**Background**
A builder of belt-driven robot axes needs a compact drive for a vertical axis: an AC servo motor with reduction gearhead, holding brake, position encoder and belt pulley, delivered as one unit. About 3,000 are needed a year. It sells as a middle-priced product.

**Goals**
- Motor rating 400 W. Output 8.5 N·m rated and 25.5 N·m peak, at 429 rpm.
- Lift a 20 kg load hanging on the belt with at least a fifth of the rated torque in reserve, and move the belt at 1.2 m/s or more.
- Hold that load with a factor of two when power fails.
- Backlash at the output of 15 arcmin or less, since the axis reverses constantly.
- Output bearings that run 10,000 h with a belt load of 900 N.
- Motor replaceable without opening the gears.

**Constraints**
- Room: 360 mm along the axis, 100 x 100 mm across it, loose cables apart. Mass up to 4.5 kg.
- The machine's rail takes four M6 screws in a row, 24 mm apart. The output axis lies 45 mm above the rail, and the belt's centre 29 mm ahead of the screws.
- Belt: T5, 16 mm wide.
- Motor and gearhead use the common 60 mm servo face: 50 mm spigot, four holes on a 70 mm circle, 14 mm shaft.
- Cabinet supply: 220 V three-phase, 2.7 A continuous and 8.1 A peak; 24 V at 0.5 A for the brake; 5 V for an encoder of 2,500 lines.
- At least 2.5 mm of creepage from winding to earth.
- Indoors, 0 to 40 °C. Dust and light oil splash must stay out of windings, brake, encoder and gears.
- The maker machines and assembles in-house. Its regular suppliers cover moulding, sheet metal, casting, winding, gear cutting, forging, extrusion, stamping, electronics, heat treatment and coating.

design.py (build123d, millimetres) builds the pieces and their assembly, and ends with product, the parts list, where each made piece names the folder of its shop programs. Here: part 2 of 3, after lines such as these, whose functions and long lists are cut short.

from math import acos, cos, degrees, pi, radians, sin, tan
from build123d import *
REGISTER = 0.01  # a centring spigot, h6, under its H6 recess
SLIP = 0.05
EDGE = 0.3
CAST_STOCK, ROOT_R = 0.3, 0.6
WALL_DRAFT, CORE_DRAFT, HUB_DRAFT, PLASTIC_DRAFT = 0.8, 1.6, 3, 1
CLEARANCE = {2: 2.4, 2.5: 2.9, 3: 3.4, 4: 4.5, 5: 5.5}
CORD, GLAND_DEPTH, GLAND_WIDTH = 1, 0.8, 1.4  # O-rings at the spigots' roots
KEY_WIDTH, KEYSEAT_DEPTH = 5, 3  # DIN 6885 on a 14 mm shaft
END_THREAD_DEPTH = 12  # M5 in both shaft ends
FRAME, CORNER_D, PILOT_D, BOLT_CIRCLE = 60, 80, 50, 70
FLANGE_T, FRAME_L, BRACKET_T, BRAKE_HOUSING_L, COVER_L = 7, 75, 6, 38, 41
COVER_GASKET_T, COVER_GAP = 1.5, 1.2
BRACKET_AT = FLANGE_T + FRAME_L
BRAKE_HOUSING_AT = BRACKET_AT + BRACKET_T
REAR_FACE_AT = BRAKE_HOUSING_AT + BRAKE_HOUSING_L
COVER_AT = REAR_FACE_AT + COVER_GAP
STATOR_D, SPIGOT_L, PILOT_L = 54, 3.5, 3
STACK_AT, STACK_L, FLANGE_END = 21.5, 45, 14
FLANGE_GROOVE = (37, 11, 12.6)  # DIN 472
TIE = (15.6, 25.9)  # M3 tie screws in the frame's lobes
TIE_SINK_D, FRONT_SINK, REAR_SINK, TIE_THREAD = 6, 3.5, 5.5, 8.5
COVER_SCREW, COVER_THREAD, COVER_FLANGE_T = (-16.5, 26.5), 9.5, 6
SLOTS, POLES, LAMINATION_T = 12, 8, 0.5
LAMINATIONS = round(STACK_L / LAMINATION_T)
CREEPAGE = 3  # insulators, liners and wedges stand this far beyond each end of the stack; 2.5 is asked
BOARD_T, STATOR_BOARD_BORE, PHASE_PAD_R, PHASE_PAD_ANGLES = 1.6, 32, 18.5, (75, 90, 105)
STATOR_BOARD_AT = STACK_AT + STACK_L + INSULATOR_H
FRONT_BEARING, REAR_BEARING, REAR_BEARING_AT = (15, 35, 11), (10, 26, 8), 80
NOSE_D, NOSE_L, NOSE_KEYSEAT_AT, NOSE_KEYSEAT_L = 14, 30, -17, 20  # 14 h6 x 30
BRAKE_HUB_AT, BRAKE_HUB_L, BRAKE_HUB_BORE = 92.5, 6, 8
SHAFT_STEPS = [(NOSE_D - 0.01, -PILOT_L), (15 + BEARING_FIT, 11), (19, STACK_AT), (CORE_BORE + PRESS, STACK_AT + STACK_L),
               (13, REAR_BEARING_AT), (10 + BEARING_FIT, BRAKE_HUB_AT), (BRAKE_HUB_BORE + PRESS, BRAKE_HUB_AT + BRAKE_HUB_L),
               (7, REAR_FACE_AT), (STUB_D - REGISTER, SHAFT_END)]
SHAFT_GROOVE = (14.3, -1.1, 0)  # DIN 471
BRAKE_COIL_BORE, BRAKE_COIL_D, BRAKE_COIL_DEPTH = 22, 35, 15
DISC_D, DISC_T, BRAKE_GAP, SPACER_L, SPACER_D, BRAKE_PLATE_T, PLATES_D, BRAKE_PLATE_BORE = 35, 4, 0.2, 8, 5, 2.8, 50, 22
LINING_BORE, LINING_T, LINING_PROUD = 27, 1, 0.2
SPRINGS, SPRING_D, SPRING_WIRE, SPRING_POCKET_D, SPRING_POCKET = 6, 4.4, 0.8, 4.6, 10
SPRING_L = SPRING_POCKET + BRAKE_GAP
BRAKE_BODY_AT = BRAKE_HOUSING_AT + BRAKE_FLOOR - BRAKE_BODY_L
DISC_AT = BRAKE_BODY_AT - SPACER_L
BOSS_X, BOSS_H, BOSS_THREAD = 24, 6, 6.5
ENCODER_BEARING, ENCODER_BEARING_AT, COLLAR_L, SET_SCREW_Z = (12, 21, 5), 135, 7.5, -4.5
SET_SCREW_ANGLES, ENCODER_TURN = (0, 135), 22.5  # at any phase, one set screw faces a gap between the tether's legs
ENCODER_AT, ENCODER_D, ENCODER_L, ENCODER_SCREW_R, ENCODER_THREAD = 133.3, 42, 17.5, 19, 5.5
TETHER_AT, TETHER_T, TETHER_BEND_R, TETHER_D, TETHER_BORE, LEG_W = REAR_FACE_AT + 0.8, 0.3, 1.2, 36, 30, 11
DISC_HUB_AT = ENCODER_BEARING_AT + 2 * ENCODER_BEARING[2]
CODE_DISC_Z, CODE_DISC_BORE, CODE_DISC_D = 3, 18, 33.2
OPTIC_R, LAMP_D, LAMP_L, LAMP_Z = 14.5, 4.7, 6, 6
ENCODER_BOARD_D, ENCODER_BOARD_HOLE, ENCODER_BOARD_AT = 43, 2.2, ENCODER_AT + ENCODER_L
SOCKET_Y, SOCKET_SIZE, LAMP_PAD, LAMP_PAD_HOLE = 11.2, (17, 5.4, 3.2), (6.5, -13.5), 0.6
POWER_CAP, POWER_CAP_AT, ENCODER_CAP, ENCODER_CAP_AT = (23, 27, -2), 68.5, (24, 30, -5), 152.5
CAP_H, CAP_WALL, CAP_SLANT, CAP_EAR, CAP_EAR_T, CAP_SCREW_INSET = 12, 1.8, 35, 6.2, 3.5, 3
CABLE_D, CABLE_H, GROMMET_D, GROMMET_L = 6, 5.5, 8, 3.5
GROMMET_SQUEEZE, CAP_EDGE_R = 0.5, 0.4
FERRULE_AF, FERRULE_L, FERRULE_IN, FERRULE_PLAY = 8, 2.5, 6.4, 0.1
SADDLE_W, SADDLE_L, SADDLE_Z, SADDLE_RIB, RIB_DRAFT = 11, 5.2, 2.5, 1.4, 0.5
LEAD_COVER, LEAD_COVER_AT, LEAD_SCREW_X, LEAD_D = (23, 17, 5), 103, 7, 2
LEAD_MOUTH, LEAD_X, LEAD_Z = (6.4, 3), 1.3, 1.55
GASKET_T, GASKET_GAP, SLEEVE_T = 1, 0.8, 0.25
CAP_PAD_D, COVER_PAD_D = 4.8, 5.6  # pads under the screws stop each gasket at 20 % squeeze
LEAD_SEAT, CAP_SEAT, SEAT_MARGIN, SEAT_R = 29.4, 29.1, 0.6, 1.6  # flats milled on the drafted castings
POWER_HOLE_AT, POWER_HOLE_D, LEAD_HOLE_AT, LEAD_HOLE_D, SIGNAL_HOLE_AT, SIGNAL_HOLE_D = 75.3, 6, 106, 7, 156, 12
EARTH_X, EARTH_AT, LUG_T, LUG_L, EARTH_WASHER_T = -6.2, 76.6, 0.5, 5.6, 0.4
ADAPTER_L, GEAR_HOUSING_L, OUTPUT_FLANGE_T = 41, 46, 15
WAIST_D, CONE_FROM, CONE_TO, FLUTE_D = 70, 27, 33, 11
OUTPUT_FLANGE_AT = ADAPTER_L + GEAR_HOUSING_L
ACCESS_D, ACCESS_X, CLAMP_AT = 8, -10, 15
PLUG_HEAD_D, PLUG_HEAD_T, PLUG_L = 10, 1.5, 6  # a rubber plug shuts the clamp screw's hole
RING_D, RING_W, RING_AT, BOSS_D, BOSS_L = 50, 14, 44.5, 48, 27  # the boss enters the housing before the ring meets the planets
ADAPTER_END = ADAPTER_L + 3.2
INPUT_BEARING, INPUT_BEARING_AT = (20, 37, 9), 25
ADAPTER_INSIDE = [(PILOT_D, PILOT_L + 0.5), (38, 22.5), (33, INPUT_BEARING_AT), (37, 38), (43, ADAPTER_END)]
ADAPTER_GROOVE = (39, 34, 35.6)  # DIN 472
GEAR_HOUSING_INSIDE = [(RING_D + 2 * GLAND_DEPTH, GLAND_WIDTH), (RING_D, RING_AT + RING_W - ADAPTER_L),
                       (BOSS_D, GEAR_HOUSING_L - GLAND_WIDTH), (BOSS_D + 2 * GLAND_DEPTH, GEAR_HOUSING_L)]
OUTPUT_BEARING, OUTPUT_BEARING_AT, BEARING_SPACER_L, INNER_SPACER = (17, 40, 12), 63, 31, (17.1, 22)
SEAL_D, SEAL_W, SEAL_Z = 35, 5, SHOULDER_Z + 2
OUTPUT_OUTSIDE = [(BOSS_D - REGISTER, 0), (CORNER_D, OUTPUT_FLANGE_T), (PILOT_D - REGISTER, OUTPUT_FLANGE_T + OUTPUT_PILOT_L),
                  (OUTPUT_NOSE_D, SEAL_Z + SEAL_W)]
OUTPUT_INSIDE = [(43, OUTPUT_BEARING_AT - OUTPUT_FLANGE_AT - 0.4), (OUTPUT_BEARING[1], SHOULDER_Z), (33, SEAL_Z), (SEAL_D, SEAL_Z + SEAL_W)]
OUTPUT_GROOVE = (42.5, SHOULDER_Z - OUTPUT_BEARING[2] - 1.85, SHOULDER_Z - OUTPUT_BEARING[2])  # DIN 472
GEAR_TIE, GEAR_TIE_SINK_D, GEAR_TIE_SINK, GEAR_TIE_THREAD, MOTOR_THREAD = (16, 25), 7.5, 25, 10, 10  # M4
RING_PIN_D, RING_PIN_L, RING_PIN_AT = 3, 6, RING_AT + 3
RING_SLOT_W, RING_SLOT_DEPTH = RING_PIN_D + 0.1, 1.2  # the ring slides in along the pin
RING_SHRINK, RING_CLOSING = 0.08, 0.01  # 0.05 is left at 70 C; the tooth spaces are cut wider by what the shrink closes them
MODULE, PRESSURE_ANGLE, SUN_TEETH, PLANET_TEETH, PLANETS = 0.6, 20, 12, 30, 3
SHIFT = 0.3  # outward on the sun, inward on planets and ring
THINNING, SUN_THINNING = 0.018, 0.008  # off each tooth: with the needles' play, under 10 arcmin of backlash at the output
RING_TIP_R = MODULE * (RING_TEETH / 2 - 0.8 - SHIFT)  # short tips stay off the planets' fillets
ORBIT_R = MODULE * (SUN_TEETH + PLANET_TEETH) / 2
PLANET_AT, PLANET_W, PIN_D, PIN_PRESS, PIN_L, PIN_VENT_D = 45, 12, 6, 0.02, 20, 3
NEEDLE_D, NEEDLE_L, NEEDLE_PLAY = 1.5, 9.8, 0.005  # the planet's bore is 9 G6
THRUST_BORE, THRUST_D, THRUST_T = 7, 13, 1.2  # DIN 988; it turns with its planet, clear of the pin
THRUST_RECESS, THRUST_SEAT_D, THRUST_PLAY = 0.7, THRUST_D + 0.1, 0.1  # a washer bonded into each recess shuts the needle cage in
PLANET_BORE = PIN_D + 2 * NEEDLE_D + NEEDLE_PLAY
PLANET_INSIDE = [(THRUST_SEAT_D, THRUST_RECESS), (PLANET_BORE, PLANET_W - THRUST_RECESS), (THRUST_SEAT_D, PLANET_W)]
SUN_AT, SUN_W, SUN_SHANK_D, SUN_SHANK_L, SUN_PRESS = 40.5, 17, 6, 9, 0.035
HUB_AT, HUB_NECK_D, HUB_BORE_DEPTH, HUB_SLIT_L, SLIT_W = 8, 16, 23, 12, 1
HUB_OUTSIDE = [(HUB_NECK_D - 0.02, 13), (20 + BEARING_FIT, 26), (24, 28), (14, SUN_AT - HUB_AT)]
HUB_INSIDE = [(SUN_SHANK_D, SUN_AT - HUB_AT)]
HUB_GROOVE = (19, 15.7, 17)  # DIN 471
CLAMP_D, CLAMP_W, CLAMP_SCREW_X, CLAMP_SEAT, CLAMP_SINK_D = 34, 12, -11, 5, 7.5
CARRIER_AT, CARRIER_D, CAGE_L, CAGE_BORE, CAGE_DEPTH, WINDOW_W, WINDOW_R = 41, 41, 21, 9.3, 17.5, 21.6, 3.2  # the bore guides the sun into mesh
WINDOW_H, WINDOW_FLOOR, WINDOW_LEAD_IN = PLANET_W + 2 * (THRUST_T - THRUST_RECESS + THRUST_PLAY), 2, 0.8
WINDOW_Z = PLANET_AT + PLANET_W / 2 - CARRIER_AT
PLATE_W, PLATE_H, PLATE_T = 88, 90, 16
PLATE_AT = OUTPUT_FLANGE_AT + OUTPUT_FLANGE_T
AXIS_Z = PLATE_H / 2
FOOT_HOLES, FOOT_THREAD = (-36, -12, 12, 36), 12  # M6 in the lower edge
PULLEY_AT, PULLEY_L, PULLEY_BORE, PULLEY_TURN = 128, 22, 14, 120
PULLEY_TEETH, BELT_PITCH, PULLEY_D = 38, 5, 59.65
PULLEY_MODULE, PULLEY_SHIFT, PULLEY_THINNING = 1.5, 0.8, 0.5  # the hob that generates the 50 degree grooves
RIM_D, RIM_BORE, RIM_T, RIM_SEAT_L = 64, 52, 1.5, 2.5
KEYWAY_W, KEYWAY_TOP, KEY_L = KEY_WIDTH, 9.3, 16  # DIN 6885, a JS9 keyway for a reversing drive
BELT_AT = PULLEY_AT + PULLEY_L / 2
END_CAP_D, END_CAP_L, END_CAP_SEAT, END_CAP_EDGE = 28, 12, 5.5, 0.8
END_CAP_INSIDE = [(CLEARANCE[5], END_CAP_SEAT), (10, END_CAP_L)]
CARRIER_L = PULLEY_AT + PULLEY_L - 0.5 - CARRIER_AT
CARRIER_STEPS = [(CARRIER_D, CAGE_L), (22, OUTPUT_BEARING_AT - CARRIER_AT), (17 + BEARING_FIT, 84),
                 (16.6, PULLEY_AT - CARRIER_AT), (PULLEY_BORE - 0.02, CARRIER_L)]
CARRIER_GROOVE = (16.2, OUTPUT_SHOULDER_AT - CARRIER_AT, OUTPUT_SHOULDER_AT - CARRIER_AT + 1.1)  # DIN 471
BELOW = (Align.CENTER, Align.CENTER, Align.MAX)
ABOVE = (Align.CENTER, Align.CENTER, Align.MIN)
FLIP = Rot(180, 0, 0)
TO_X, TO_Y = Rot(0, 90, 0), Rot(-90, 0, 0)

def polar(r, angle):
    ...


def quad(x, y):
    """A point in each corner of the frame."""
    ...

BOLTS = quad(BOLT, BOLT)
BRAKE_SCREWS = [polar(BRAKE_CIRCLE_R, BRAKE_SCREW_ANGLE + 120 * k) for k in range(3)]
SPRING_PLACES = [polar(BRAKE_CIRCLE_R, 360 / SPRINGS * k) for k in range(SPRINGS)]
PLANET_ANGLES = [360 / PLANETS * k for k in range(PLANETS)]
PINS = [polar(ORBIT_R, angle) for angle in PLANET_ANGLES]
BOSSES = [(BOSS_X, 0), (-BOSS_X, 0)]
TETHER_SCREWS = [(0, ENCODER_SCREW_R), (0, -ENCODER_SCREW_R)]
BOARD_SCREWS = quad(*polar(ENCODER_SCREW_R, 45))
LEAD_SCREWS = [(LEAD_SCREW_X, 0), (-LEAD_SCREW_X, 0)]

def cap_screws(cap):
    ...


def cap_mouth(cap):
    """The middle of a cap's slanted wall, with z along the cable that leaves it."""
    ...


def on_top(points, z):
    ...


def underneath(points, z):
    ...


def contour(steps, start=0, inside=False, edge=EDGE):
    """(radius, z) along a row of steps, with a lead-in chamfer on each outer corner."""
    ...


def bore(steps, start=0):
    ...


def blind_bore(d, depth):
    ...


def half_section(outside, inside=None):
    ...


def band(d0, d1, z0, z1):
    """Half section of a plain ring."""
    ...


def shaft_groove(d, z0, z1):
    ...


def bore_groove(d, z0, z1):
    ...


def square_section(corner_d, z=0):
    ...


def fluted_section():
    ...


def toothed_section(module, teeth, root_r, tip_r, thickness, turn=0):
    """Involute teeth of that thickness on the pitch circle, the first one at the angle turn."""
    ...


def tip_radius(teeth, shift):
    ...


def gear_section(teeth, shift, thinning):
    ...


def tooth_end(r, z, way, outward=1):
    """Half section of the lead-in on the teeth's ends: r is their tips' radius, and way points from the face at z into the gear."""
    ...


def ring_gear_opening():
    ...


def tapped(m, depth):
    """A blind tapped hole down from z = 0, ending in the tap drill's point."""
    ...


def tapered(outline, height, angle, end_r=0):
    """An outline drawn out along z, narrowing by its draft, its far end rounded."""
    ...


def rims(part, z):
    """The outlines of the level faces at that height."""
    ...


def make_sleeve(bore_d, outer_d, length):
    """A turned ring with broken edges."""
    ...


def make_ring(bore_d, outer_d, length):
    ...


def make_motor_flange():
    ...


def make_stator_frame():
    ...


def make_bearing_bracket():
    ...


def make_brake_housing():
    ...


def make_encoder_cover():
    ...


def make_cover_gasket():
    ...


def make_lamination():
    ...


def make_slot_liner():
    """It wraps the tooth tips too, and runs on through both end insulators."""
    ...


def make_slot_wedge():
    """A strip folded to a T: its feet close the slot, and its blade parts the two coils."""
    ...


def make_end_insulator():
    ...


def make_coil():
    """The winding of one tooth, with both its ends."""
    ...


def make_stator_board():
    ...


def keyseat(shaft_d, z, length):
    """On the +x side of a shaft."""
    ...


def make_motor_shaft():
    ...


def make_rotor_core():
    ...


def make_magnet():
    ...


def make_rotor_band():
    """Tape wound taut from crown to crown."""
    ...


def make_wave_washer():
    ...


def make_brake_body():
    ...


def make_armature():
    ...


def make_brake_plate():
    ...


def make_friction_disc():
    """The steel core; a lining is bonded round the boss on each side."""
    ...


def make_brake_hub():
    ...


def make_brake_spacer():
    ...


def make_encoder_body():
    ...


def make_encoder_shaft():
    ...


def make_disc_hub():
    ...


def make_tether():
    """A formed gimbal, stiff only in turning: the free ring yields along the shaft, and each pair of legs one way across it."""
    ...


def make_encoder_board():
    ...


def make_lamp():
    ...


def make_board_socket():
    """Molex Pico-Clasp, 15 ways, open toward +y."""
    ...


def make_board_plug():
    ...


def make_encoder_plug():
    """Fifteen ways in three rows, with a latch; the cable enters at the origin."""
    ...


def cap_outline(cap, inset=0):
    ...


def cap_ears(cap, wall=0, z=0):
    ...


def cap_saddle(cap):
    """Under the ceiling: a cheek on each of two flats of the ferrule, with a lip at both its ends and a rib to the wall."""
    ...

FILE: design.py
def make_cap(cap):
    with BuildPart() as shell:
        extrude(cap_outline(cap), CAP_H, taper=PLASTIC_DRAFT)
        add([tapered(ear, CAP_EAR_T - CAP_H, PLASTIC_DRAFT, 0.5) for ear in cap_ears(cap, z=CAP_H).faces()], mode=Mode.SUBTRACT)
        extrude(cap_outline(cap, CAP_WALL), CAP_H - CAP_WALL, taper=PLASTIC_DRAFT, mode=Mode.SUBTRACT)
        fillet(rims(shell, CAP_H - CAP_WALL), ROOT_R)
        fillet(rims(shell, CAP_H), CAP_EDGE_R)
        add([tapered(rib, SADDLE_Z - (CAP_H - CAP_WALL), RIB_DRAFT) for rib in cap_saddle(cap).faces()])
        with Locations(*cap_screws(cap)):
            Cylinder(CAP_PAD_D / 2, GASKET_GAP, align=BELOW)
            Hole(CLEARANCE[2.5] / 2)
        with Locations(cap_mouth(cap)):
            Hole(GROMMET_D / 2, CAP_WALL + 0.5)
    return shell.part


def make_power_cap():
    return make_cap(POWER_CAP)


def make_encoder_cap():
    return make_cap(ENCODER_CAP)


def make_cap_gasket(cap):
    with BuildPart() as gasket:
        with BuildSketch():
            add(cap_outline(cap))
            add(cap_outline(cap, CAP_WALL + 0.4), mode=Mode.SUBTRACT)
            add(cap_ears(cap, -0.6), mode=Mode.SUBTRACT)
        extrude(amount=GASKET_T)
    return gasket.part


def make_power_gasket():
    return make_cap_gasket(POWER_CAP)


def make_encoder_gasket():
    return make_cap_gasket(ENCODER_CAP)


def make_lead_cover():
    width, length, height = LEAD_COVER
    with BuildPart() as cover:
        with BuildSketch():
            RectangleRounded(width, length, 1)
        extrude(amount=height, taper=PLASTIC_DRAFT)
        fillet(cover.edges().group_by(Axis.Z)[-1], 0.5)
        with BuildSketch():
            RectangleRounded(width - 2 * CAP_WALL, length - 2 * CAP_WALL, 1)
            with Locations((-width / 2, 0), (width / 2, 0)):
                SlotCenterToCenter(width - 2 * LEAD_SCREW_X, 5.6, mode=Mode.SUBTRACT)
        extrude(amount=height - CAP_WALL, taper=PLASTIC_DRAFT, mode=Mode.SUBTRACT)
        fillet(rims(cover, height - CAP_WALL), ROOT_R)
        with Locations((0, length / 2, 0)):  # the mouth squeezes the leads' grommet onto the gasket
            Box(LEAD_MOUTH[0], 3 * CAP_WALL, LEAD_MOUTH[1], align=ABOVE, mode=Mode.SUBTRACT)
        with Locations(*LEAD_SCREWS):
            Cylinder(CAP_PAD_D / 2, GASKET_GAP, align=BELOW)
            Hole(CLEARANCE[2.5] / 2)
    return cover.part


def make_lead_gasket():
    with BuildPart() as gasket:
        with BuildSketch():
            RectangleRounded(*LEAD_COVER[:2], 1)
            RectangleRounded(5.4, 11, 1, mode=Mode.SUBTRACT)
            with Locations(*LEAD_SCREWS):
                Circle(CAP_PAD_D / 2, mode=Mode.SUBTRACT)
        extrude(amount=GASKET_T)
    return gasket.part


def make_grommet():
    with BuildPart() as grommet:
        revolve(band(CABLE_D, GROMMET_D + GROMMET_SQUEEZE, -GROMMET_L, 0), Axis.Z)
        for bead in ((0, 0.8), (-GROMMET_L, -CAP_WALL - 0.4)):
            revolve(band(CABLE_D, GROMMET_D + 1, *bead), Axis.Z)
    return grommet.part


def make_ferrule():
    with BuildPart() as ferrule:
        with BuildSketch():
            RegularPolygon(FERRULE_AF / 2, 6, major_radius=False, rotation=30)
            Circle(CABLE_D / 2, mode=Mode.SUBTRACT)
        extrude(amount=FERRULE_L / 2, both=True)
    return ferrule.part


def make_lead_grommet():
    width, height = LEAD_MOUTH
    with BuildPart() as grommet:
        Box(width + GROMMET_SQUEEZE, CAP_WALL, height + 0.3, align=ABOVE)
        with Locations((0, -CAP_WALL / 2)):
            Box(width + 2.6, 1, height, align=(Align.CENTER, Align.MAX, Align.MIN))
        with Locations(*[Pos(x, 0, LEAD_Z) * TO_Y for x in (-LEAD_X, LEAD_X)]):
            Hole(LEAD_D / 2)
    return grommet.part


def make_earth_lug():
    with BuildPart() as lug:
        with BuildSketch():
            Circle(2.8)
            Rectangle(2.6, LUG_L, align=(Align.CENTER, Align.MIN))
            Circle(1.6, mode=Mode.SUBTRACT)
        extrude(amount=LUG_T)
        with Locations(Pos(0, LUG_L, 1.4) * TO_Y):
            Cylinder(1.2, 2.5, align=BELOW)
            Cylinder(0.8, 2.5, align=BELOW, mode=Mode.SUBTRACT)
    return lug.part


def make_crimp_cap():
    with BuildPart() as cap:
        revolve(half_section([(3, 0), (3, 5.5), (2.2, 7.5), (2.2, 15), (1.4, 16)]), Axis.Z)
        Cylinder(2.3, 5, align=ABOVE, mode=Mode.SUBTRACT)
    return cap.part


# ---------------------------------------------------------------- gearhead

def adapter_outside():
    corner, waist, spigot = CORNER_D / 2, WAIST_D / 2, (RING_D - REGISTER) / 2
    return [(corner - EDGE, 0), (corner, EDGE), (corner, CONE_FROM), (waist, CONE_TO), (waist, ADAPTER_L - EDGE), (waist - EDGE, ADAPTER_L),
            (spigot, ADAPTER_L), (spigot, ADAPTER_END - EDGE), (spigot - EDGE, ADAPTER_END)]


def make_adapter():
    with BuildPart() as adapter:
        Box(FRAME, FRAME, ADAPTER_END, align=ABOVE)
        revolve(half_section(adapter_outside(), bore(ADAPTER_INSIDE)), Axis.Z, mode=Mode.INTERSECT)
        revolve(bore_groove(*ADAPTER_GROOVE), Axis.Z, mode=Mode.SUBTRACT)
        with Locations(*underneath(BOLTS, 0)):
            add(tapped(4, MOTOR_THREAD), mode=Mode.SUBTRACT)
        with Locations(*underneath(quad(*GEAR_TIE), 0)):
            CounterBoreHole(CLEARANCE[4] / 2, GEAR_TIE_SINK_D / 2, GEAR_TIE_SINK)
        with Locations(Pos(ACCESS_X, FRAME / 2, CLAMP_AT) * TO_Y):
            Hole(ACCESS_D / 2, FRAME / 2)
    return adapter.part


def make_gear_housing():
    with BuildPart() as housing:
        extrude(fluted_section(), GEAR_HOUSING_L)
        revolve(half_section(bore(GEAR_HOUSING_INSIDE)), Axis.Z, mode=Mode.SUBTRACT)
        with Locations(*quad(*GEAR_TIE)):
            Hole(CLEARANCE[4] / 2)
        with Locations(Pos(0, -FRAME / 2, RING_PIN_AT - ADAPTER_L) * TO_Y):
            Hole(RING_PIN_D / 2, RING_PIN_L)
    return housing.part


def make_output_flange():
    with BuildPart() as flange:
        Box(FRAME, FRAME, 2 * FRAME)
        revolve(half_section(contour(OUTPUT_OUTSIDE, -BOSS_L), bore(OUTPUT_INSIDE, -BOSS_L)), Axis.Z, mode=Mode.INTERSECT)
        revolve(bore_groove(*OUTPUT_GROOVE), Axis.Z, mode=Mode.SUBTRACT)
        with Locations(*BOLTS):
            Hole(CLEARANCE[5] / 2)
        with Locations(*underneath(quad(*GEAR_TIE), 0)):
            add(tapped(4, GEAR_TIE_THREAD), mode=Mode.SUBTRACT)
    return flange.part


def make_input_hub():
    with BuildPart() as hub:
        revolve(half_section(contour(HUB_OUTSIDE), bore(HUB_INSIDE)), Axis.Z)
        revolve(half_section(blind_bore(NOSE_D, HUB_BORE_DEPTH)), Axis.Z, mode=Mode.SUBTRACT)
        revolve(shaft_groove(*HUB_GROOVE), Axis.Z, mode=Mode.SUBTRACT)
        Box(2 * HUB_NECK_D, SLIT_W, HUB_SLIT_L, align=ABOVE, mode=Mode.SUBTRACT)
    return hub.part


def make_clamp_ring():
    with BuildPart() as clamp:
        add(make_sleeve(HUB_NECK_D, CLAMP_D, CLAMP_W))
        with Locations(Pos(CLAMP_SCREW_X, CLAMP_SEAT, CLAMP_W / 2) * TO_Y):
            Cylinder(CLAMP_SINK_D / 2, CLAMP_D, align=ABOVE, mode=Mode.SUBTRACT)
            Hole(CLEARANCE[4] / 2, CLAMP_SEAT)
            Hole(4 / 2)
        Box(CLAMP_D, SLIT_W, CLAMP_W, align=(Align.MAX, Align.CENTER, Align.MIN), mode=Mode.SUBTRACT)
    return clamp.part


def make_clamp_plug():
    with BuildPart() as plug:
        Cylinder(PLUG_HEAD_D / 2, PLUG_HEAD_T, align=ABOVE)
        Cylinder((ACCESS_D + GROMMET_SQUEEZE) / 2, PLUG_L, align=BELOW)
    return plug.part


def make_sun():
    with BuildPart() as sun:
        extrude(gear_section(SUN_TEETH, SHIFT, SUN_THINNING), SUN_W, dir=(0, 0, 1))
        revolve(tooth_end(tip_radius(SUN_TEETH, SHIFT), SUN_W, -1), Axis.Z, mode=Mode.SUBTRACT)
        Cylinder((SUN_SHANK_D + SUN_PRESS) / 2, SUN_SHANK_L, align=BELOW)
        chamfer(sun.edges().sort_by(Axis.Z)[0], EDGE)
    return sun.part


def make_planet():
    with BuildPart() as planet:
        extrude(gear_section(PLANET_TEETH, -SHIFT, THINNING), PLANET_W, dir=(0, 0, 1))
        for z, way in ((0, 1), (PLANET_W, -1)):
            revolve(tooth_end(tip_radius(PLANET_TEETH, -SHIFT), z, way), Axis.Z, mode=Mode.SUBTRACT)
        revolve(half_section(bore(PLANET_INSIDE)), Axis.Z, mode=Mode.SUBTRACT)
    return planet.part


def make_planet_pin():
    return make_pin(PIN_D, PIN_L)


def make_ring_gear():
    with BuildPart() as ring:
        revolve(half_section(contour([(RING_D + RING_SHRINK, RING_W)])), Axis.Z)
        extrude(ring_gear_opening(), RING_W, dir=(0, 0, 1), mode=Mode.SUBTRACT)
        for z, way in ((0, 1), (RING_W, -1)):
            revolve(tooth_end(RING_TIP_R, z, way, outward=-1), Axis.Z, mode=Mode.SUBTRACT)
        with Locations((0, -RING_D / 2)):
            Box(RING_SLOT_W, 2 * RING_SLOT_DEPTH, RING_W, align=ABOVE, mode=Mode.SUBTRACT)
    return ring.part


def carrier_window(angle):
    with BuildSketch(Plane(Rot(0, 0, angle) * Plane.YZ.offset(WINDOW_FLOOR).location)) as window:
        with Locations((0, WINDOW_Z)):
            RectangleRounded(WINDOW_W, WINDOW_H, WINDOW_R)
    return window.sketch


def window_lead_in(angle):
    r, half = CARRIER_D / 2, WINDOW_H / 2
    with BuildSketch(Plane(Rot(0, 0, angle) * Plane.XZ.location)) as flare:
        Polygon((r - WINDOW_LEAD_IN, WINDOW_Z - half), (r, WINDOW_Z - half - WINDOW_LEAD_IN), (r, WINDOW_Z + half + WINDOW_LEAD_IN),
                (r - WINDOW_LEAD_IN, WINDOW_Z + half), align=None)
    return flare.sketch


def make_carrier_shaft():
    with BuildPart() as carrier:
        revolve(half_section(contour(CARRIER_STEPS)), Axis.Z)
        revolve(shaft_groove(*CARRIER_GROOVE), Axis.Z, mode=Mode.SUBTRACT)
        revolve(half_section(blind_bore(CAGE_BORE, CAGE_DEPTH)), Axis.Z, mode=Mode.SUBTRACT)
        for angle in PLANET_ANGLES:
            extrude(carrier_window(angle), CARRIER_D / 2, mode=Mode.SUBTRACT)
            extrude(window_lead_in(angle), WINDOW_W / 2 - WINDOW_R, both=True, mode=Mode.SUBTRACT)
        with Locations(*underneath(PINS, 0)):  # each pin stops on a shoulder
            CounterBoreHole(PIN_VENT_D / 2, (PIN_D - PIN_PRESS) / 2, PIN_L, CAGE_L)
        extrude(keyseat(PULLEY_BORE, BELT_AT - CARRIER_AT, KEY_L), KEY_WIDTH, mode=Mode.SUBTRACT)
        with Locations((0, 0, CARRIER_L)):
            add(tapped(5, END_THREAD_DEPTH), mode=Mode.SUBTRACT)
    return carrier.part


# ---------------------------------------------------------------- plate and pulley

def make_mounting_plate():
    with BuildPart() as plate:
        Box(PLATE_W, PLATE_H, PLATE_T, align=ABOVE)
        Hole(PILOT_D / 2)
        chamfer(plate.edges().group_by(Axis.Z)[0] + plate.edges().group_by(Axis.Z)[-1], EDGE)
        with Locations(*BOLTS):
            Hole(5 / 2)
        with Locations(*[Pos(x, -PLATE_H / 2, PLATE_T / 2) * TO_Y * FLIP for x in FOOT_HOLES]):
            add(tapped(6, FOOT_THREAD), mode=Mode.SUBTRACT)
    return plate.part


def pulley_blank():
    """The pulley before its flanges are staked on."""
    root_r = PULLEY_MODULE * (PULLEY_TEETH / 2 - 1.25 + PULLEY_SHIFT)
    thickness = PULLEY_MODULE * (pi / 2 + 2 * PULLEY_SHIFT * tan(radians(PRESSURE_ANGLE))) - PULLEY_THINNING
    teeth = toothed_section(PULLEY_MODULE, PULLEY_TEETH, root_r, PULLEY_D / 2, thickness, 180 / PULLEY_TEETH)
    with BuildPart() as pulley:
        Cylinder((RIM_BORE - SLIP) / 2, PULLEY_L, align=ABOVE)
        extrude(Pos(0, 0, RIM_SEAT_L) * teeth, PULLEY_L - 2 * RIM_SEAT_L, dir=(0, 0, 1))
        revolve(half_section(bore([(PULLEY_BORE, PULLEY_L)])), Axis.Z, mode=Mode.SUBTRACT)
        Box(KEYWAY_TOP, KEYWAY_W, PULLEY_L, align=(Align.MIN, Align.CENTER, Align.MIN), mode=Mode.SUBTRACT)
        with Locations(Pos(0, 0, PULLEY_L / 2) * TO_X):
            Cylinder(5 / 2, PULLEY_D, align=ABOVE, mode=Mode.SUBTRACT)
    return pulley.part


def make_pulley():
    r, lip = RIM_BORE / 2 - 1, RIM_SEAT_L - RIM_T
    with BuildPart() as pulley:
        add(pulley_blank())
        for face, way in ((0, 1), (PULLEY_L, -1)):  # the staking ring spreads a lip over each flange
            revolve(band(2 * r, RIM_BORE + 0.6, *sorted((face, face + way * lip))), Axis.Z)
            with BuildSketch(Plane.XZ):
                Polygon((r - 0.6, face), (r + 0.6, face), (r, face + way * 0.55), align=None)
            revolve(axis=Axis.Z, mode=Mode.SUBTRACT)
    return pulley.part


def make_pulley_flange():
    return make_ring(RIM_BORE, RIM_D, RIM_T)


def make_end_cap():
    with BuildPart() as cap:
        revolve(half_section(contour([(END_CAP_D, END_CAP_L)], edge=END_CAP_EDGE)), Axis.Z)
        with Locations((0, 0, END_CAP_L)):
            CounterBoreHole(END_CAP_INSIDE[0][0] / 2, END_CAP_INSIDE[1][0] / 2, END_CAP_L - END_CAP_SEAT)
    return cap.part


# ---------------------------------------------------------------- standard parts

CAP_HEADS = {2.5: (4.5, 2), 3: (5.5, 2.5), 4: (7, 3), 5: (8.5, 4)}  # ISO 4762: head, key
PAN_HEADS = {2: (4, 1.6), 2.5: (5, 2.1), 3: (5.6, 2.4)}  # ISO 7045: head, height
LOCK_WASHERS = {3: (5.6, 1), 4: (7, 1.2)}  # DIN 7980: outside, thickness
LABEL_T = 0.1


def shank(m, length):
    return [(0.38 * m, -length), (m / 2, 0.12 * m - length)]


def hex_socket(key, z):
    with BuildSketch(Plane.XY.offset(z)) as socket:
        RegularPolygon(key / 2, 6, major_radius=False)
    return socket.sketch


def make_cap_screw(m, length):
    head, key = CAP_HEADS[m]
    with BuildPart() as screw:
        revolve(half_section([*shank(m, length), (m / 2, 0), (head / 2, 0), (head / 2, 0.9 * m), (0.45 * head, m)]), Axis.Z)
        extrude(hex_socket(key, m), -0.55 * m, mode=Mode.SUBTRACT)
    return screw.part


def make_pan_screw(m, length):
    head, height = PAN_HEADS[m]
    with BuildPart() as screw:
        revolve(half_section([*shank(m, length), (m / 2, 0), (head / 2, 0), (head / 2, height)]), Axis.Z)
        fillet(screw.edges().filter_by(GeomType.CIRCLE).sort_by(Axis.Z)[-1], 0.55 * height)
        with Locations((0, 0, height)), PolarLocations(0, 2, angular_range=180):
            Box(0.55 * head, 0.12 * head, 0.6 * height, align=BELOW, mode=Mode.SUBTRACT)
    return screw.part


def make_countersunk_screw(m, length):
    with BuildPart() as screw:
        revolve(half_section([*shank(m, length), (m / 2, -0.62 * m), (1.12 * m, 0)]), Axis.Z)
        extrude(hex_socket(2, 0), -0.44 * m, mode=Mode.SUBTRACT)
    return screw.part


def make_set_screw(m, length):
    with BuildPart() as screw:
        revolve(half_section([*shank(m, length), (m / 2, 0)]), Axis.Z)
        extrude(hex_socket(m / 2, 0), -0.39 * length, mode=Mode.SUBTRACT)
    return screw.part


def make_lock_washer(m):
    outside, thickness = LOCK_WASHERS[m]
    with BuildPart() as washer:
        revolve(band(m + 0.1, outside, 0, thickness), Axis.Z)
        Box(m, 0.3, thickness, align=(Align.MIN, Align.CENTER, Align.MIN), mode=Mode.SUBTRACT)
    return washer.part


def make_inner_ring(bore_d, outer_d, width):
    with BuildPart() as ring:
        revolve(band(bore_d, bore_d + 0.32 * (outer_d - bore_d), 0, width), Axis.Z)
        with Locations((0, 0, width / 2)):
            Torus((bore_d + outer_d) / 4, 0.13 * (outer_d - bore_d) + 0.01, mode=Mode.SUBTRACT)
    return ring.part


def make_outer_ring(bore_d, outer_d, width):
    """With the balls and seals."""
    wall = 0.32 * (outer_d - bore_d)
    with BuildPart() as ring:
        revolve(band(outer_d - wall, outer_d, 0, width), Axis.Z)
        revolve(band(bore_d + wall + 0.1, outer_d - wall, EDGE, width - EDGE), Axis.Z)
        with Locations((0, 0, width / 2)):
            Torus((bore_d + outer_d) / 4, 0.13 * (outer_d - bore_d))
    return ring.part


def make_circlip(groove_d, width, thickness):
    """On a shaft; with a negative width, in a bore."""
    middle = (groove_d + width) / 2
    with BuildPart() as clip:
        revolve(band(*sorted((groove_d, groove_d + 2 * width)), 0, thickness), Axis.Z, 330)
        with Locations(polar(middle, 10), polar(middle, 320)):
            Hole(abs(width) / 4)
    return clip.part


def make_o_ring(bore_d):
    with BuildPart() as ring:
        Torus((bore_d + CORD) / 2, CORD / 2)
    return ring.part

def make_lip_seal():
    lip_r, case_r = OUTPUT_BEARING[0] / 2, SEAL_D / 2 + 0.05
    with BuildPart() as seal:
        with BuildSketch(Plane.XZ):
            Polygon((case_r, 0), (case_r, SEAL_W), (lip_r + 0.8, SEAL_W), (lip_r, 1.8), (lip_r, 1.2), (lip_r + 0.8, 0.5), (lip_r + 2, 0.5),
                    (lip_r + 2.4, 3.5), (case_r - 1.6, 3.5), (case_r - 1.6, 0), align=None)
        revolve(axis=Axis.Z)
    return seal.part


def make_pin(d, length):
    with BuildPart() as pin:
        revolve(half_section(contour([(d, length)])), Axis.Z)
    return pin.part


def make_key():
    with BuildPart() as key:
        with BuildSketch():
            SlotOverall(KEY_L, KEY_WIDTH)
        extrude(amount=KEY_WIDTH)
    return key.part


def make_label(width, length):
    with BuildPart() as label:
        with BuildSketch():
            RectangleRounded(width, length, 2)
        extrude(amount=LABEL_T)
    return label.part


def make_sticker():
    with BuildPart() as sticker:
        Cylinder(6, LABEL_T, align=ABOVE)
    return sticker.part


def make_gear_label():
    """Wrapped round the adapter's upper left corner."""
    with BuildPart() as label:
        with BuildSketch():
            offset(square_section(CORNER_D), LABEL_T, kind=Kind.INTERSECTION)
            add(square_section(CORNER_D), mode=Mode.SUBTRACT)
            with Locations((FRAME / 2, 9.8)):
                Rectangle(20, 40, mode=Mode.INTERSECT)
        extrude(amount=CONE_FROM - 1)
    return label.part


# ---------------------------------------------------------------- places

def behind(distance, turn=0):
    """On the axis behind the motor face: z points to the rear, y up."""
    return Location((0, -distance, AXIS_Z), (90, 0, 0)) * Rot(0, 0, turn)


def ahead(distance, turn=0):
    """On the axis ahead of the motor face: z points to the pulley, y up."""
    return Plane((0, distance, AXIS_Z), x_dir=(-1, 0, 0), z_dir=(0, 1, 0)).location * Rot(0, 0, turn)


def above(distance, height, x=0):
    """Upright, behind the motor face and over the axis."""
    return Pos(x, -distance, AXIS_Z + height)


def aimed(start, toward):
    return Plane(start, z_dir=Vector(toward) - Vector(start)).location


def spot(place, x=0, y=0, z=0):
    return [round(v, 3) for v in (place * Pos(x, y, z)).position]


def copies(name, count):
    return [f"{name}-{k + 1}" for k in range(count)]


def cable(d, finish, points, first=None, last=None):
    """A smooth run through the points, leaving and arriving along first and last."""
    points = [Vector(*p) for p in points]
    legs = [(b - a).normalized() for a, b in zip(points, points[1:])]
    ways = [Vector(*first) if first else legs[0], *(a + b for a, b in zip(legs, legs[1:])), Vector(*last) if last else legs[-1]]
    return {"d": d, "finish": finish, "through": [["frame", list(p), list(way.normalized())] for p, way in zip(points, ways)]}


def put(names, way=None, travel=30):
    step = {"put": [names] if isinstance(names, str) else names}
    return {**step, "from": list(way), "travel": travel} if way else step


FRONT, REAR, UP, DOWN, LEFT = (0, 1, 0), (0, -1, 0), (0, 0, 1), (0, 0, -1), (-1, 0, 0)
OUTLET_WAY = (*polar(1, 90 - CAP_SLANT), 0)

# The loose cables
POWER_RUN = [(12, -46, 82), (17, -32, 84), (19.5, -16, 86), (19, 2, 87), (15.5, 20, 87), (9, 37, 86), (-1, 52, 85), (-12, 64, 83),
             (-27, 75, 81), (-43, 84, 80), (-60, 92, 79)]
ENCODER_RUN = [(20, -112, 81), (29, -89, 77), (40, -62, 68), (50, -36, 56), (55, -13, 44), (56, 12, 30), (50, 35, 17), (38, 55, 9), (12, 67, 7)]
CORE_ENDS = {"red": ([(-67, 96, 77), (-72, 102, 75), (-71, 110, 76), (-65, 115, 78)], (-49, 123, 78)),
             "white": ([(-64, 98, 82), (-65.5, 107, 84), (-65, 116, 85)], (-61, 131, 86)),
             "black": ([(-66, 98, 76), (-70, 106, 72), (-69, 112, 69), (-64, 116, 68)], (-52, 122, 62)),
             "green": ([(-67, 98, 81), (-74, 107, 80), (-78, 113, 78), (-76, 118, 75)], (-64, 124, 73))}  # a core's way, and where its cap points
BRAKE_RUNS = [[(4, -87, 79), (10, -80, 88), (14, -72, 93), (10, -66, 96), (-1, -63, 98), (-15, -63.5, 100), (-27, -66, 101), (-38, -72, 102),
               (-46, -82, 102), (-51, -94, 102), (-52, -104, 101), (-49, -113, 100), (-41, -118, 98), (-31, -120, 96), (-19, -116, 94),
               (-12, -107, 93), (-10, -97, 93), (-13, -86, 94), (-20, -80, 95), (-27, -78, 95), (-35, -80, 95), (-42, -86, 94), (-45, -94, 90),
               (-41, -100, 83), (-33, -95, 78), (-26, -86, 75), (-22.5, -72, 74), (-24, -61, 76), (-30, -55, 78), (-37, -54, 80), (-47, -57, 82),
               (-54, -63, 84), (-55.5, -70, 85), (-53, -77, 86), (-47, -83, 87), (-38, -85, 88), (-30, -82, 89), (-25, -75, 91)],
              [(0, -89, 80), (4, -89, 87), (8, -93, 93), (3, -98, 99), (-8, -101, 103), (-20, -101, 106), (-34, -98, 107), (-48, -92, 106),
               (-61, -82, 98), (-68, -74, 88), (-71, -70, 78), (-70.5, -77, 69), (-70, -91, 66), (-68, -106, 66), (-63, -115, 67), (-56, -117, 69),
               (-48, -114, 71), (-41, -105, 73), (-35, -96, 71), (-33, -92, 63), (-32, -99, 55), (-33, -110, 48), (-39, -118, 43), (-45, -127, 38),
               (-49, -140, 35), (-48, -151, 35), (-43, -157, 39), (-37, -155, 46), (-40, -148, 55), (-41, -135, 62)]]

if __name__ == "__main__":
    lamination, insulator, coil, magnet = make_lamination(), make_end_insulator(), make_coil(), make_magnet()
    wedge, lining = make_slot_wedge(), make_ring(LINING_BORE, DISC_D, LINING_T)
    liner, planet, pulley_flange, brake_spacer = make_slot_liner(), make_planet(), make_pulley_flange(), make_brake_spacer()
    spring = make_ring(SPRING_D - 2 * SPRING_WIRE, SPRING_D, SPRING_L)
    planet_pin, thrust_washer = make_planet_pin(), make_ring(THRUST_BORE, THRUST_D, THRUST_T)
    needles = make_ring(PIN_D + 0.06, PLANET_BORE, NEEDLE_L)
    output_inner, output_outer = make_inner_ring(*OUTPUT_BEARING), make_outer_ring(*OUTPUT_BEARING)
    encoder_inner, encoder_outer = make_inner_ring(*ENCODER_BEARING), make_outer_ring(*ENCODER_BEARING)
    encoder_set_screw, motor_seal = make_set_screw(3, 4), make_o_ring(STATOR_D)
    grommet, ferrule, crimp_cap = make_grommet(), make_ferrule(), make_crimp_cap()
    flange_screw, tie_screw, cover_screw = make_cap_screw(3, 10), make_cap_screw(3, 45), make_cap_screw(3, 16)
    motor_screw, gearhead_screw, plate_screw = make_cap_screw(4, 16), make_cap_screw(4, 70), make_cap_screw(5, 25)
    brake_plate_screw, brake_screw = make_countersunk_screw(3, 16), make_countersunk_screw(3, 10)
    tether_screw, encoder_screw = make_cap_screw(2.5, 6), make_pan_screw(2, 5)
    outlet_screw, lead_screw = make_pan_screw(2.5, 8), make_pan_screw(2.5, 10)
    motor_washer, cover_washer = make_lock_washer(4), make_lock_washer(3)

    power_cap = above(POWER_CAP_AT, FRAME / 2 + GASKET_GAP)
    encoder_cap = above(ENCODER_CAP_AT, CAP_SEAT + GASKET_GAP)
    lead_cover = above(LEAD_COVER_AT, LEAD_SEAT + GASKET_GAP)
    squeezed = Pos(0, 0, -(GASKET_GAP + GASKET_T) / 2)
    power_mouth, encoder_mouth = power_cap * cap_mouth(POWER_CAP), encoder_cap * cap_mouth(ENCODER_CAP)
    earth = above(EARTH_AT, FRAME / 2 + EARTH_WASHER_T, EARTH_X) * Rot(0, 0, -20)
    socket = behind(ENCODER_BOARD_AT + BOARD_T) * Pos(0, SOCKET_Y) * Rot(0, 0, 180)
    lamp = behind(ENCODER_AT + LAMP_Z) * Pos(0, -OPTIC_R)
    planets = [ahead(PLANET_AT, angle) * Pos(ORBIT_R, 0) for angle in PLANET_ANGLES]
    output_bearings = [ahead(OUTPUT_BEARING_AT + k * (OUTPUT_BEARING[2] + BEARING_SPACER_L)) for k in range(2)]
    encoder_bearings = [behind(ENCODER_BEARING_AT + k * ENCODER_BEARING[2]) for k in range(2)]
    set_screws = [behind(ENCODER_BEARING_AT + SET_SCREW_Z, ENCODER_TURN + angle) for angle in SET_SCREW_ANGLES]
    key = ahead(BELT_AT, PULLEY_TURN) * Pos(PULLEY_BORE / 2 - KEYSEAT_DEPTH, 0) * TO_X

    assembly = Compound(children=[
        ahead(PLATE_AT) * make_mounting_plate(),  # Mounting plate-1
        ahead(OUTPUT_FLANGE_AT) * make_output_flange(),  # Output flange-1
        ahead(ADAPTER_L) * make_gear_housing(),  # Gear housing-1
        ahead(0) * make_adapter(),  # Adapter-1
        ahead(RING_AT) * make_ring_gear(),  # Ring gear-1
        ahead(RING_PIN_AT) * Pos(0, -FRAME / 2) * TO_Y * make_pin(RING_PIN_D, RING_PIN_L),  # Ring pin-1
        ahead(ADAPTER_L + GLAND_WIDTH / 2) * make_o_ring(RING_D),  # Adapter seal-1
        ahead(OUTPUT_FLANGE_AT - GLAND_WIDTH / 2) * make_o_ring(BOSS_D),  # Flange seal-1
        *[ahead(0) * place * gearhead_screw for place in underneath(quad(*GEAR_TIE), GEAR_TIE_SINK)],  # Gearhead screw
        *[ahead(OUTPUT_FLANGE_AT) * place * plate_screw for place in underneath(BOLTS, 0)],  # Plate screw
        ahead(CARRIER_AT, PULLEY_TURN) * make_carrier_shaft(),  # Carrier shaft-1
        *[place * planet for place in planets],  # Planet gear
        *[place * Pos(0, 0, (PLANET_W - NEEDLE_L) / 2) * needles for place in planets],  # Needle bearing
        *[place * Pos(0, 0, z) * thrust_washer for place in planets for z in (THRUST_RECESS - THRUST_T, PLANET_W - THRUST_RECESS)],  # Thrust washer
        *[ahead(CARRIER_AT) * place * planet_pin for place in on_top(PINS, 0)],  # Planet pin
        *[place * output_inner for place in output_bearings],  # Output bearing inner
        *[place * output_outer for place in output_bearings],  # Output bearing outer
        ahead(OUTPUT_BEARING_AT + OUTPUT_BEARING[2]) * make_sleeve(*INNER_SPACER, BEARING_SPACER_L),  # Inner spacer-1
        output_bearings[1] * FLIP * make_circlip(OUTPUT_GROOVE[0], -3.9, 1.75),  # Flange circlip-1
        ahead(CARRIER_AT + CARRIER_GROOVE[1]) * make_circlip(CARRIER_GROOVE[0], 2.3, 1),  # Output circlip-1
        ahead(OUTPUT_FLANGE_AT + SEAL_Z) * make_lip_seal(),  # Lip seal-1
        key * make_key(),  # Key-1
        ahead(PULLEY_AT, PULLEY_TURN) * make_pulley(),  # Pulley-1
        *[ahead(PULLEY_AT + z) * pulley_flange for z in (RIM_SEAT_L - RIM_T, PULLEY_L - RIM_SEAT_L)],  # Pulley flange
        key * Pos(0, 0, KEY_WIDTH + 12) * make_set_screw(5, 12),  # Pulley set screw-1
        ahead(PULLEY_AT + PULLEY_L) * make_end_cap(),  # End cap-1
        ahead(PULLEY_AT + PULLEY_L + END_CAP_SEAT) * make_cap_screw(5, 16),  # End screw-1
        ahead(SUN_AT, 180 / SUN_TEETH) * make_sun(),  # Sun gear-1
        ahead(HUB_AT) * make_input_hub(),  # Input hub-1
        ahead(CLAMP_AT - CLAMP_W / 2) * make_clamp_ring(),  # Clamp ring-1
        ahead(CLAMP_AT) * Pos(CLAMP_SCREW_X, CLAMP_SEAT) * TO_Y * make_cap_screw(4, 16),  # Clamp screw-1
        ahead(CLAMP_AT) * Pos(ACCESS_X, FRAME / 2) * TO_Y * make_clamp_plug(),  # Clamp plug-1
        ahead(INPUT_BEARING_AT) * make_inner_ring(*INPUT_BEARING),  # Input bearing inner-1
        ahead(INPUT_BEARING_AT) * make_outer_ring(*INPUT_BEARING),  # Input bearing outer-1
        ahead(INPUT_BEARING_AT) * FLIP * make_circlip(HUB_GROOVE[0], 2.6, 1.2),  # Hub circlip-1
        ahead(ADAPTER_GROOVE[1]) * make_circlip(ADAPTER_GROOVE[0], -3.6, 1.5),  # Adapter circlip-1
        behind(0) * make_motor_flange(),  # Motor flange-1
        *[behind(FLANGE_T) * place * motor_washer for place in on_top(BOLTS, 0)],  # Motor washer
        *[behind(FLANGE_T) * place * motor_screw for place in on_top(BOLTS, LOCK_WASHERS[4][1])],  # Motor screw
        *[behind(0) * place * flange_screw for place in underneath(quad(*TIE), FRONT_SINK)],  # Flange screw
        behind(FLANGE_T) * make_stator_frame(),  # Stator frame-1
        *[behind(at + GLAND_WIDTH / 2) * motor_seal for at in (FLANGE_T, BRACKET_AT - GLAND_WIDTH, BRAKE_HOUSING_AT)],  # Motor seal
        *[behind(STACK_AT + k * LAMINATION_T) * lamination for k in range(LAMINATIONS)],  # Stator lamination
        *[behind(STACK_AT - CREEPAGE, 360 / SLOTS * k) * liner for k in range(SLOTS)],  # Slot liner
        *[behind(STACK_AT - CREEPAGE, 360 / SLOTS * (k + 0.5)) * wedge for k in range(SLOTS)],  # Slot wedge
        behind(STACK_AT) * FLIP * insulator,  # End insulator-1
        behind(STACK_AT + STACK_L) * insulator,  # End insulator-2
        *[behind(STACK_AT + STACK_L / 2, 360 / SLOTS * k) * coil for k in range(SLOTS)],  # Stator coil
        behind(STATOR_BOARD_AT) * make_stator_board(),  # Stator board-1
        behind(0) * make_motor_shaft(),  # Motor shaft-1
        behind(STACK_AT) * make_rotor_core(),  # Rotor core-1
        *[behind(STACK_AT, 360 / POLES * k) * magnet for k in range(POLES)],  # Rotor magnet
        behind(STACK_AT) * make_rotor_band(),  # Rotor band-1
        behind(0) * make_inner_ring(*FRONT_BEARING),  # Front bearing inner-1
        behind(0) * make_outer_ring(*FRONT_BEARING),  # Front bearing outer-1
        behind(FLANGE_GROOVE[1]) * make_circlip(FLANGE_GROOVE[0], -3.4, 1.5),  # Bore circlip-1
        behind(0) * FLIP * make_circlip(SHAFT_GROOVE[0], 2.2, 1),  # Shaft circlip-1
        behind(REAR_BEARING_AT) * make_inner_ring(*REAR_BEARING),  # Rear bearing inner-1
        behind(REAR_BEARING_AT) * make_outer_ring(*REAR_BEARING),  # Rear bearing outer-1
        behind(REAR_BEARING_AT + REAR_BEARING[2] - 0.1) * make_wave_washer(),  # Wave washer-1
        behind(BRACKET_AT) * make_bearing_bracket(),  # Bearing bracket-1
        behind(BRAKE_HOUSING_AT) * make_brake_housing(),  # Brake housing-1
        *[behind(REAR_FACE_AT) * place * tie_screw for place in on_top(quad(*TIE), -REAR_SINK)],  # Tie screw
        behind(BRAKE_BODY_AT) * make_brake_body(),  # Brake body-1
        behind(BRAKE_BODY_AT + 0.5) * make_ring(BRAKE_COIL_BORE + 0.3, BRAKE_COIL_D - 0.3, BRAKE_COIL_DEPTH - 0.5),  # Brake coil-1
        *[behind(BRAKE_BODY_AT) * place * spring for place in on_top(SPRING_PLACES, -BRAKE_GAP)],  # Brake spring
        behind(DISC_AT + DISC_T) * make_armature(),  # Armature-1
        behind(DISC_AT) * make_friction_disc(),  # Friction disc-1
        *[behind(DISC_AT + z) * lining for z in (0, DISC_T - LINING_T)],  # Brake lining
        behind(BRAKE_HUB_AT) * make_brake_hub(),  # Brake hub-1
        *[behind(DISC_AT) * place * brake_spacer for place in on_top(BRAKE_SCREWS, 0)],  # Brake spacer
        behind(DISC_AT - BRAKE_PLATE_T) * make_brake_plate(),  # Brake plate-1
        *[behind(DISC_AT) * place * brake_plate_screw for place in underneath(BRAKE_SCREWS, -BRAKE_PLATE_T)],  # Brake plate screw
        *[behind(REAR_FACE_AT) * place * brake_screw for place in on_top(BRAKE_SCREWS, 0)],  # Brake screw
        behind(ENCODER_BEARING_AT, ENCODER_TURN) * make_encoder_shaft(),  # Encoder shaft-1
        *[place * Pos(SHAFT_STEPS[-1][0] / 2 + 4, 0) * TO_X * encoder_set_screw for place in set_screws],  # Encoder set screw
        *[place * encoder_inner for place in encoder_bearings],  # Encoder bearing inner
        *[place * encoder_outer for place in encoder_bearings],  # Encoder bearing outer
        behind(ENCODER_AT) * make_encoder_body(),  # Encoder body-1
        behind(DISC_HUB_AT) * make_disc_hub(),  # Disc hub-1
        behind(DISC_HUB_AT + CODE_DISC_Z) * make_ring(CODE_DISC_BORE, CODE_DISC_D, 1),  # Code disc-1
        lamp * make_lamp(),  # Encoder lamp-1
        behind(ENCODER_BOARD_AT) * make_encoder_board(),  # Encoder board-1
        socket * make_board_socket(),  # Board socket-1
        socket * make_board_plug(),  # Board plug-1
        *[behind(ENCODER_BOARD_AT) * place * encoder_screw for place in on_top(BOARD_SCREWS, BOARD_T)],  # Board screw
        behind(TETHER_AT) * make_tether(),  # Tether-1
        *[behind(ENCODER_AT) * place * encoder_screw for place in underneath(TETHER_SCREWS, -TETHER_T)],  # Encoder screw
        *[behind(REAR_FACE_AT + BOSS_H) * place * tether_screw for place in on_top(BOSSES, TETHER_T)],  # Tether screw
        behind(REAR_FACE_AT + (COVER_GAP - COVER_GASKET_T) / 2) * make_cover_gasket(),  # Cover gasket-1
        behind(COVER_AT) * make_encoder_cover(),  # Encoder cover-1
        *[behind(COVER_AT) * place * cover_washer for place in on_top(quad(*COVER_SCREW), COVER_FLANGE_T)],  # Cover washer
        *[behind(COVER_AT) * place * cover_screw for place in on_top(quad(*COVER_SCREW), COVER_FLANGE_T + LOCK_WASHERS[3][1])],  # Cover screw
        above(POWER_HOLE_AT, FRAME / 2) * FLIP * make_ring(POWER_HOLE_D - 2 * SLEEVE_T, POWER_HOLE_D, 3.5),  # Power sleeve-1
        above(LEAD_HOLE_AT, LEAD_SEAT) * FLIP * make_ring(LEAD_HOLE_D - 2 * SLEEVE_T, LEAD_HOLE_D, 4),  # Brake sleeve-1
        above(SIGNAL_HOLE_AT, CAP_SEAT) * FLIP * make_ring(SIGNAL_HOLE_D - 2 * SLEEVE_T, SIGNAL_HOLE_D, 5.5),  # Signal sleeve-1
        earth * FLIP * make_ring(3.2, 6, EARTH_WASHER_T),  # Earth washer-1
        earth * make_earth_lug(),  # Earth lug-1
        earth * Pos(0, 0, LUG_T) * make_pan_screw(3, 5),  # Earth screw-1
        power_cap * squeezed * make_power_gasket(),  # Power gasket-1
        power_cap * make_power_cap(),  # Power cap-1
        encoder_cap * squeezed * make_encoder_gasket(),  # Encoder gasket-1
        encoder_cap * make_encoder_cap(),  # Encoder cap-1
        *[power_cap * place * outlet_screw for place in on_top(cap_screws(POWER_CAP), CAP_EAR_T)],  # Outlet screw
        *[encoder_cap * place * outlet_screw for place in on_top(cap_screws(ENCODER_CAP), CAP_EAR_T)],  # Outlet screw
        *[place * grommet for place in (power_mouth, encoder_mouth)],  # Grommet
        *[place * Pos(0, 0, -FERRULE_IN) * ferrule for place in (power_mouth, encoder_mouth)],  # Cable ferrule
        lead_cover * Pos(0, (LEAD_COVER[1] - CAP_WALL) / 2) * make_lead_grommet(),  # Lead grommet-1
        lead_cover * squeezed * make_lead_gasket(),  # Lead gasket-1
        lead_cover * make_lead_cover(),  # Lead cover-1
        *[lead_cover * place * lead_screw for place in on_top(LEAD_SCREWS, LEAD_COVER[2])],  # Lead cover screw
        *[aimed(way[-1], tip) * crimp_cap for way, tip in CORE_ENDS.values()],  # Crimp cap
        Pos(*ENCODER_RUN[-1]) * Pos(0, 0, -0.2) * Rot(0, -90, 0) * make_encoder_plug(),  # Encoder plug-1
        above(31, FRAME / 2) * make_label(36, 46),  # Motor label-1
        above(23, FRAME / 2 + LABEL_T) * make_label(31, 62),  # Rating label-1
        encoder_cap * Pos(0, -2, CAP_H) * make_sticker(),  # Inspection sticker-1
        ahead(0.5) * make_gear_label(),  # Gearhead label-1
    ])

    def made(folder, material, finish, **more):
        return {"folder": folder, "material": material, "finish": finish, **more}

    def bought(name, finish="steel", **more):
        return {"bought": name, "finish": finish, **more}

    def circlip(name):
        return bought(name, "blackened steel", material="spring steel", flexible=True)

    def bearing(name, number=1):
        return [f"{name} bearing inner-{number}", f"{name} bearing outer-{number}"]

    def washers(planet_number):
        return copies("Thrust washer", 2 * planet_number)[-2:]

    def outward(place):
        """A place's own x, in the product's frame."""
        return [round(v, 4) for v in place.x_axis.direction]

    def fit(d, z, size):
        """A round seat about the piece's axis, with its band."""
        return {"at": [d / 2, 0, z], "size": size}

    def thickness(r, t, band):
        return {"datums": [[r, 0, 0]], "features": [{"at": [r, 0, t], "place": band}]}

    BLACK, CAP_BLACK = "#1c1d22 paint", "#2b2d36 plastic"
    laminations, coils, magnets = copies("Stator lamination", LAMINATIONS), copies("Stator coil", SLOTS), copies("Rotor magnet", POLES)
    pitch_r = PULLEY_TEETH * BELT_PITCH / (2 * pi)
    core_d, core_places = 1.5, {"red": (1.6, 0), "white": (0, 0), "black": (-1.6, 0), "green": (-0.8, -1.5)}
    inward = [-v for v in OUTLET_WAY]
    sheath_end = aimed(POWER_RUN[-1], POWER_RUN[-2])
    sheath_way = list(Vector(POWER_RUN[-1]) - Vector(POWER_RUN[-2]))

    product = {
        "name": "Geared servo axis: 400 W AC servo motor with brake, 7:1 planetary gearhead and timing pulley",
        "yearly": 3000,
        "pieces": {
            "Mounting plate": made("mounting_plate", "aluminium 6061-T6", "aluminium"),
            "Output flange": made("output_flange", "aluminium 6061-T6", "aluminium"),
            "Gear housing": made("gear_housing", "aluminium 6061-T6", "aluminium"),
            "Adapter": made("adapter", "aluminium 6061-T6", "#2aa5cc paint"),
            "Ring gear": made("ring_gear", "alloy steel 42CrMo4", "steel"),
            "Carrier shaft": made("carrier_shaft", "alloy steel 42CrMo4", "steel"),
            "Planet gear": made("planet_gear", "case-hardening steel 16MnCr5", "steel"),
            "Planet pin": made("planet_pin", "bearing steel 100Cr6", "steel"),
            "Sun gear": made("sun_gear", "case-hardening steel 16MnCr5", "steel"),
            "Inner spacer": made("inner_spacer", "free-cutting steel 11SMnPb30", "steel"),
            "Input hub": made("input_hub", "alloy steel 42CrMo4", "steel"),
            "Clamp ring": made("clamp_ring", "steel C45", "blackened steel"),
            "Pulley": made("pulley", "steel C45", "blackened steel", set=True),
            "Pulley flange": made("pulley_flange", "steel DC01", "zinc steel"),
            "End cap": made("end_cap", "free-cutting steel 11SMnPb30", "#5e4038 paint"),
            "Motor flange": made("motor_flange", "aluminium A380", BLACK),
            "Stator frame": made("stator_frame", "aluminium 6063-T6", BLACK),
            "Bearing bracket": made("bearing_bracket", "aluminium A380", BLACK),
            "Brake housing": made("brake_housing", "aluminium A380", BLACK),
            "Encoder cover": made("encoder_cover", "aluminium A380", BLACK),
            "Stator lamination": made("stator_lamination", "electrical steel M400-50A", "steel"),
            "End insulator": made("end_insulator", "PA6-GF30 V0", "#e6e0cc plastic"),
            "Stator board": made("stator_board", "FR4", "green plastic"),
            "Motor shaft": made("motor_shaft", "steel C45", "steel"),
            "Rotor core": made("rotor_core", "steel C45", "steel"),
            "Brake body": made("brake_body", "mild steel S235", "zinc steel"),
            "Armature": made("armature", "mild steel S235", "steel"),
            "Brake plate": made("brake_plate", "mild steel S235", "steel"),
            "Friction disc": made("friction_disc", "steel C45", "steel"),
            "Brake hub": made("brake_hub", "steel C45", "steel"),
            "Brake spacer": made("brake_spacer", "stainless steel 303", "steel"),
            "Brake spring": made("brake_spring", "spring steel", "steel"),
            "Encoder body": made("encoder_body", "aluminium 6061-T6", "aluminium"),
            "Encoder shaft": made("encoder_shaft", "stainless steel 303", "steel"),
            "Disc hub": made("disc_hub", "brass C360", "brass"),
            "Tether": made("tether", "stainless spring steel 301", "steel"),
            "Encoder board": made("encoder_board", "FR4", "green plastic"),
            "Power cap": made("power_cap", "PBT-GF30 V0", CAP_BLACK),
            "Encoder cap": made("encoder_cap", "PBT-GF30 V0", CAP_BLACK),
            "Lead cover": made("lead_cover", "PBT-GF30 V0", CAP_BLACK),
            "Cover gasket": made("cover_gasket", "rubber NBR", "black rubber"),
            "Power gasket": made("power_gasket", "rubber NBR", "black rubber"),
            "Encoder gasket": made("encoder_gasket", "rubber NBR", "black rubber"),
            "Lead gasket": made("lead_gasket", "rubber NBR", "black rubber"),
            "Stator coil": bought("enamelled copper wire 0.5 mm class F, 50 turns", "copper", material="copper", grams=10),
            "Slot liner": bought("slot insulation, class F polyester laminate 0.25 mm", "white plastic", material="PET"),
            "Slot wedge": bought("slot wedge and phase separator, class F polyester laminate 0.25 mm", "white plastic", material="PET"),
            "Brake lining": bought("resin-bonded friction lining ring 35 x 27 x 1, friction value 0.35 to 0.45", "#4a3b2c plastic",
                                   material="friction lining", grams=0.8),
            "Brake coil": bought("brake coil 24 V 10.8 W, 1360 turns of self-bonded copper wire 0.224 mm class F", "copper", material="copper", grams=43),
            "Rotor magnet": bought("neodymium bread-loaf magnet N38SH, 8.5 x 3 x 45, crown R8", "chrome", material="neodymium", grams=7.4),
            "Rotor band": bought("glass fibre banding tape 0.15 mm", "#c9c08e plastic", material="glass fibre", grams=1),
            "Code disc": bought("glass code disc 33.2 x 18 x 1, 2500 lines with index and 8-pole tracks", "clear", material="glass", grams=1.5),
            "Encoder lamp": bought("infrared LED 850 nm 20 mA, TO-18 with lens", "brass", grams=0.3),
            "Board socket": bought("socket Molex Pico-Clasp 202396-1507, 105 C", "white plastic", material="PA6", grams=0.3),
            "Board plug": bought("plug Molex Pico-Clasp 501330-1500, 105 C", "white plastic", material="PA6", grams=0.2),
            "Encoder plug": bought("15-way plug AMP 172171-1", "white plastic", material="PA6", grams=6),
            "Crimp cap": bought("closed-end crimp connector CE-1", "#d9d3d6 plastic", material="PA6", grams=0.4),
            "Earth lug": bought("earth ring terminal M3", "brass", material="brass C260"),
            **{f"{name} sleeve": bought(f"insulating bush of silicone sleeving, {d:g} mm", "white plastic", material="silicone")
               for name, d in (("Power", POWER_HOLE_D), ("Brake", LEAD_HOLE_D), ("Signal", SIGNAL_HOLE_D))},
            "Cable ferrule": bought("hexagonal strain relief crimp ferrule for 6 mm cable", "brass", material="brass C260"),
            "Lead grommet": bought("two-way grommet for 2 mm leads", "black rubber", material="rubber NBR"),
            "Grommet": bought("sealing grommet for 6 mm cable, 8 mm hole", "black rubber", material="rubber NBR"),
            "Clamp plug": bought("rubber plug for 8 mm hole", "black rubber", material="rubber NBR"),
            **{f"{name} bearing {ring}": bought(f"BEARING {number}") for ring in ("inner", "outer")
               for name, number in (("Output", 6203), ("Front", 6202), ("Rear", 6000), ("Encoder", 6801))},
            "Input bearing inner": bought("sealed ball bearing 6904-2RS, 20 x 37 x 9", grams=12),
            "Input bearing outer": bought("sealed ball bearing 6904-2RS, 20 x 37 x 9", grams=25),
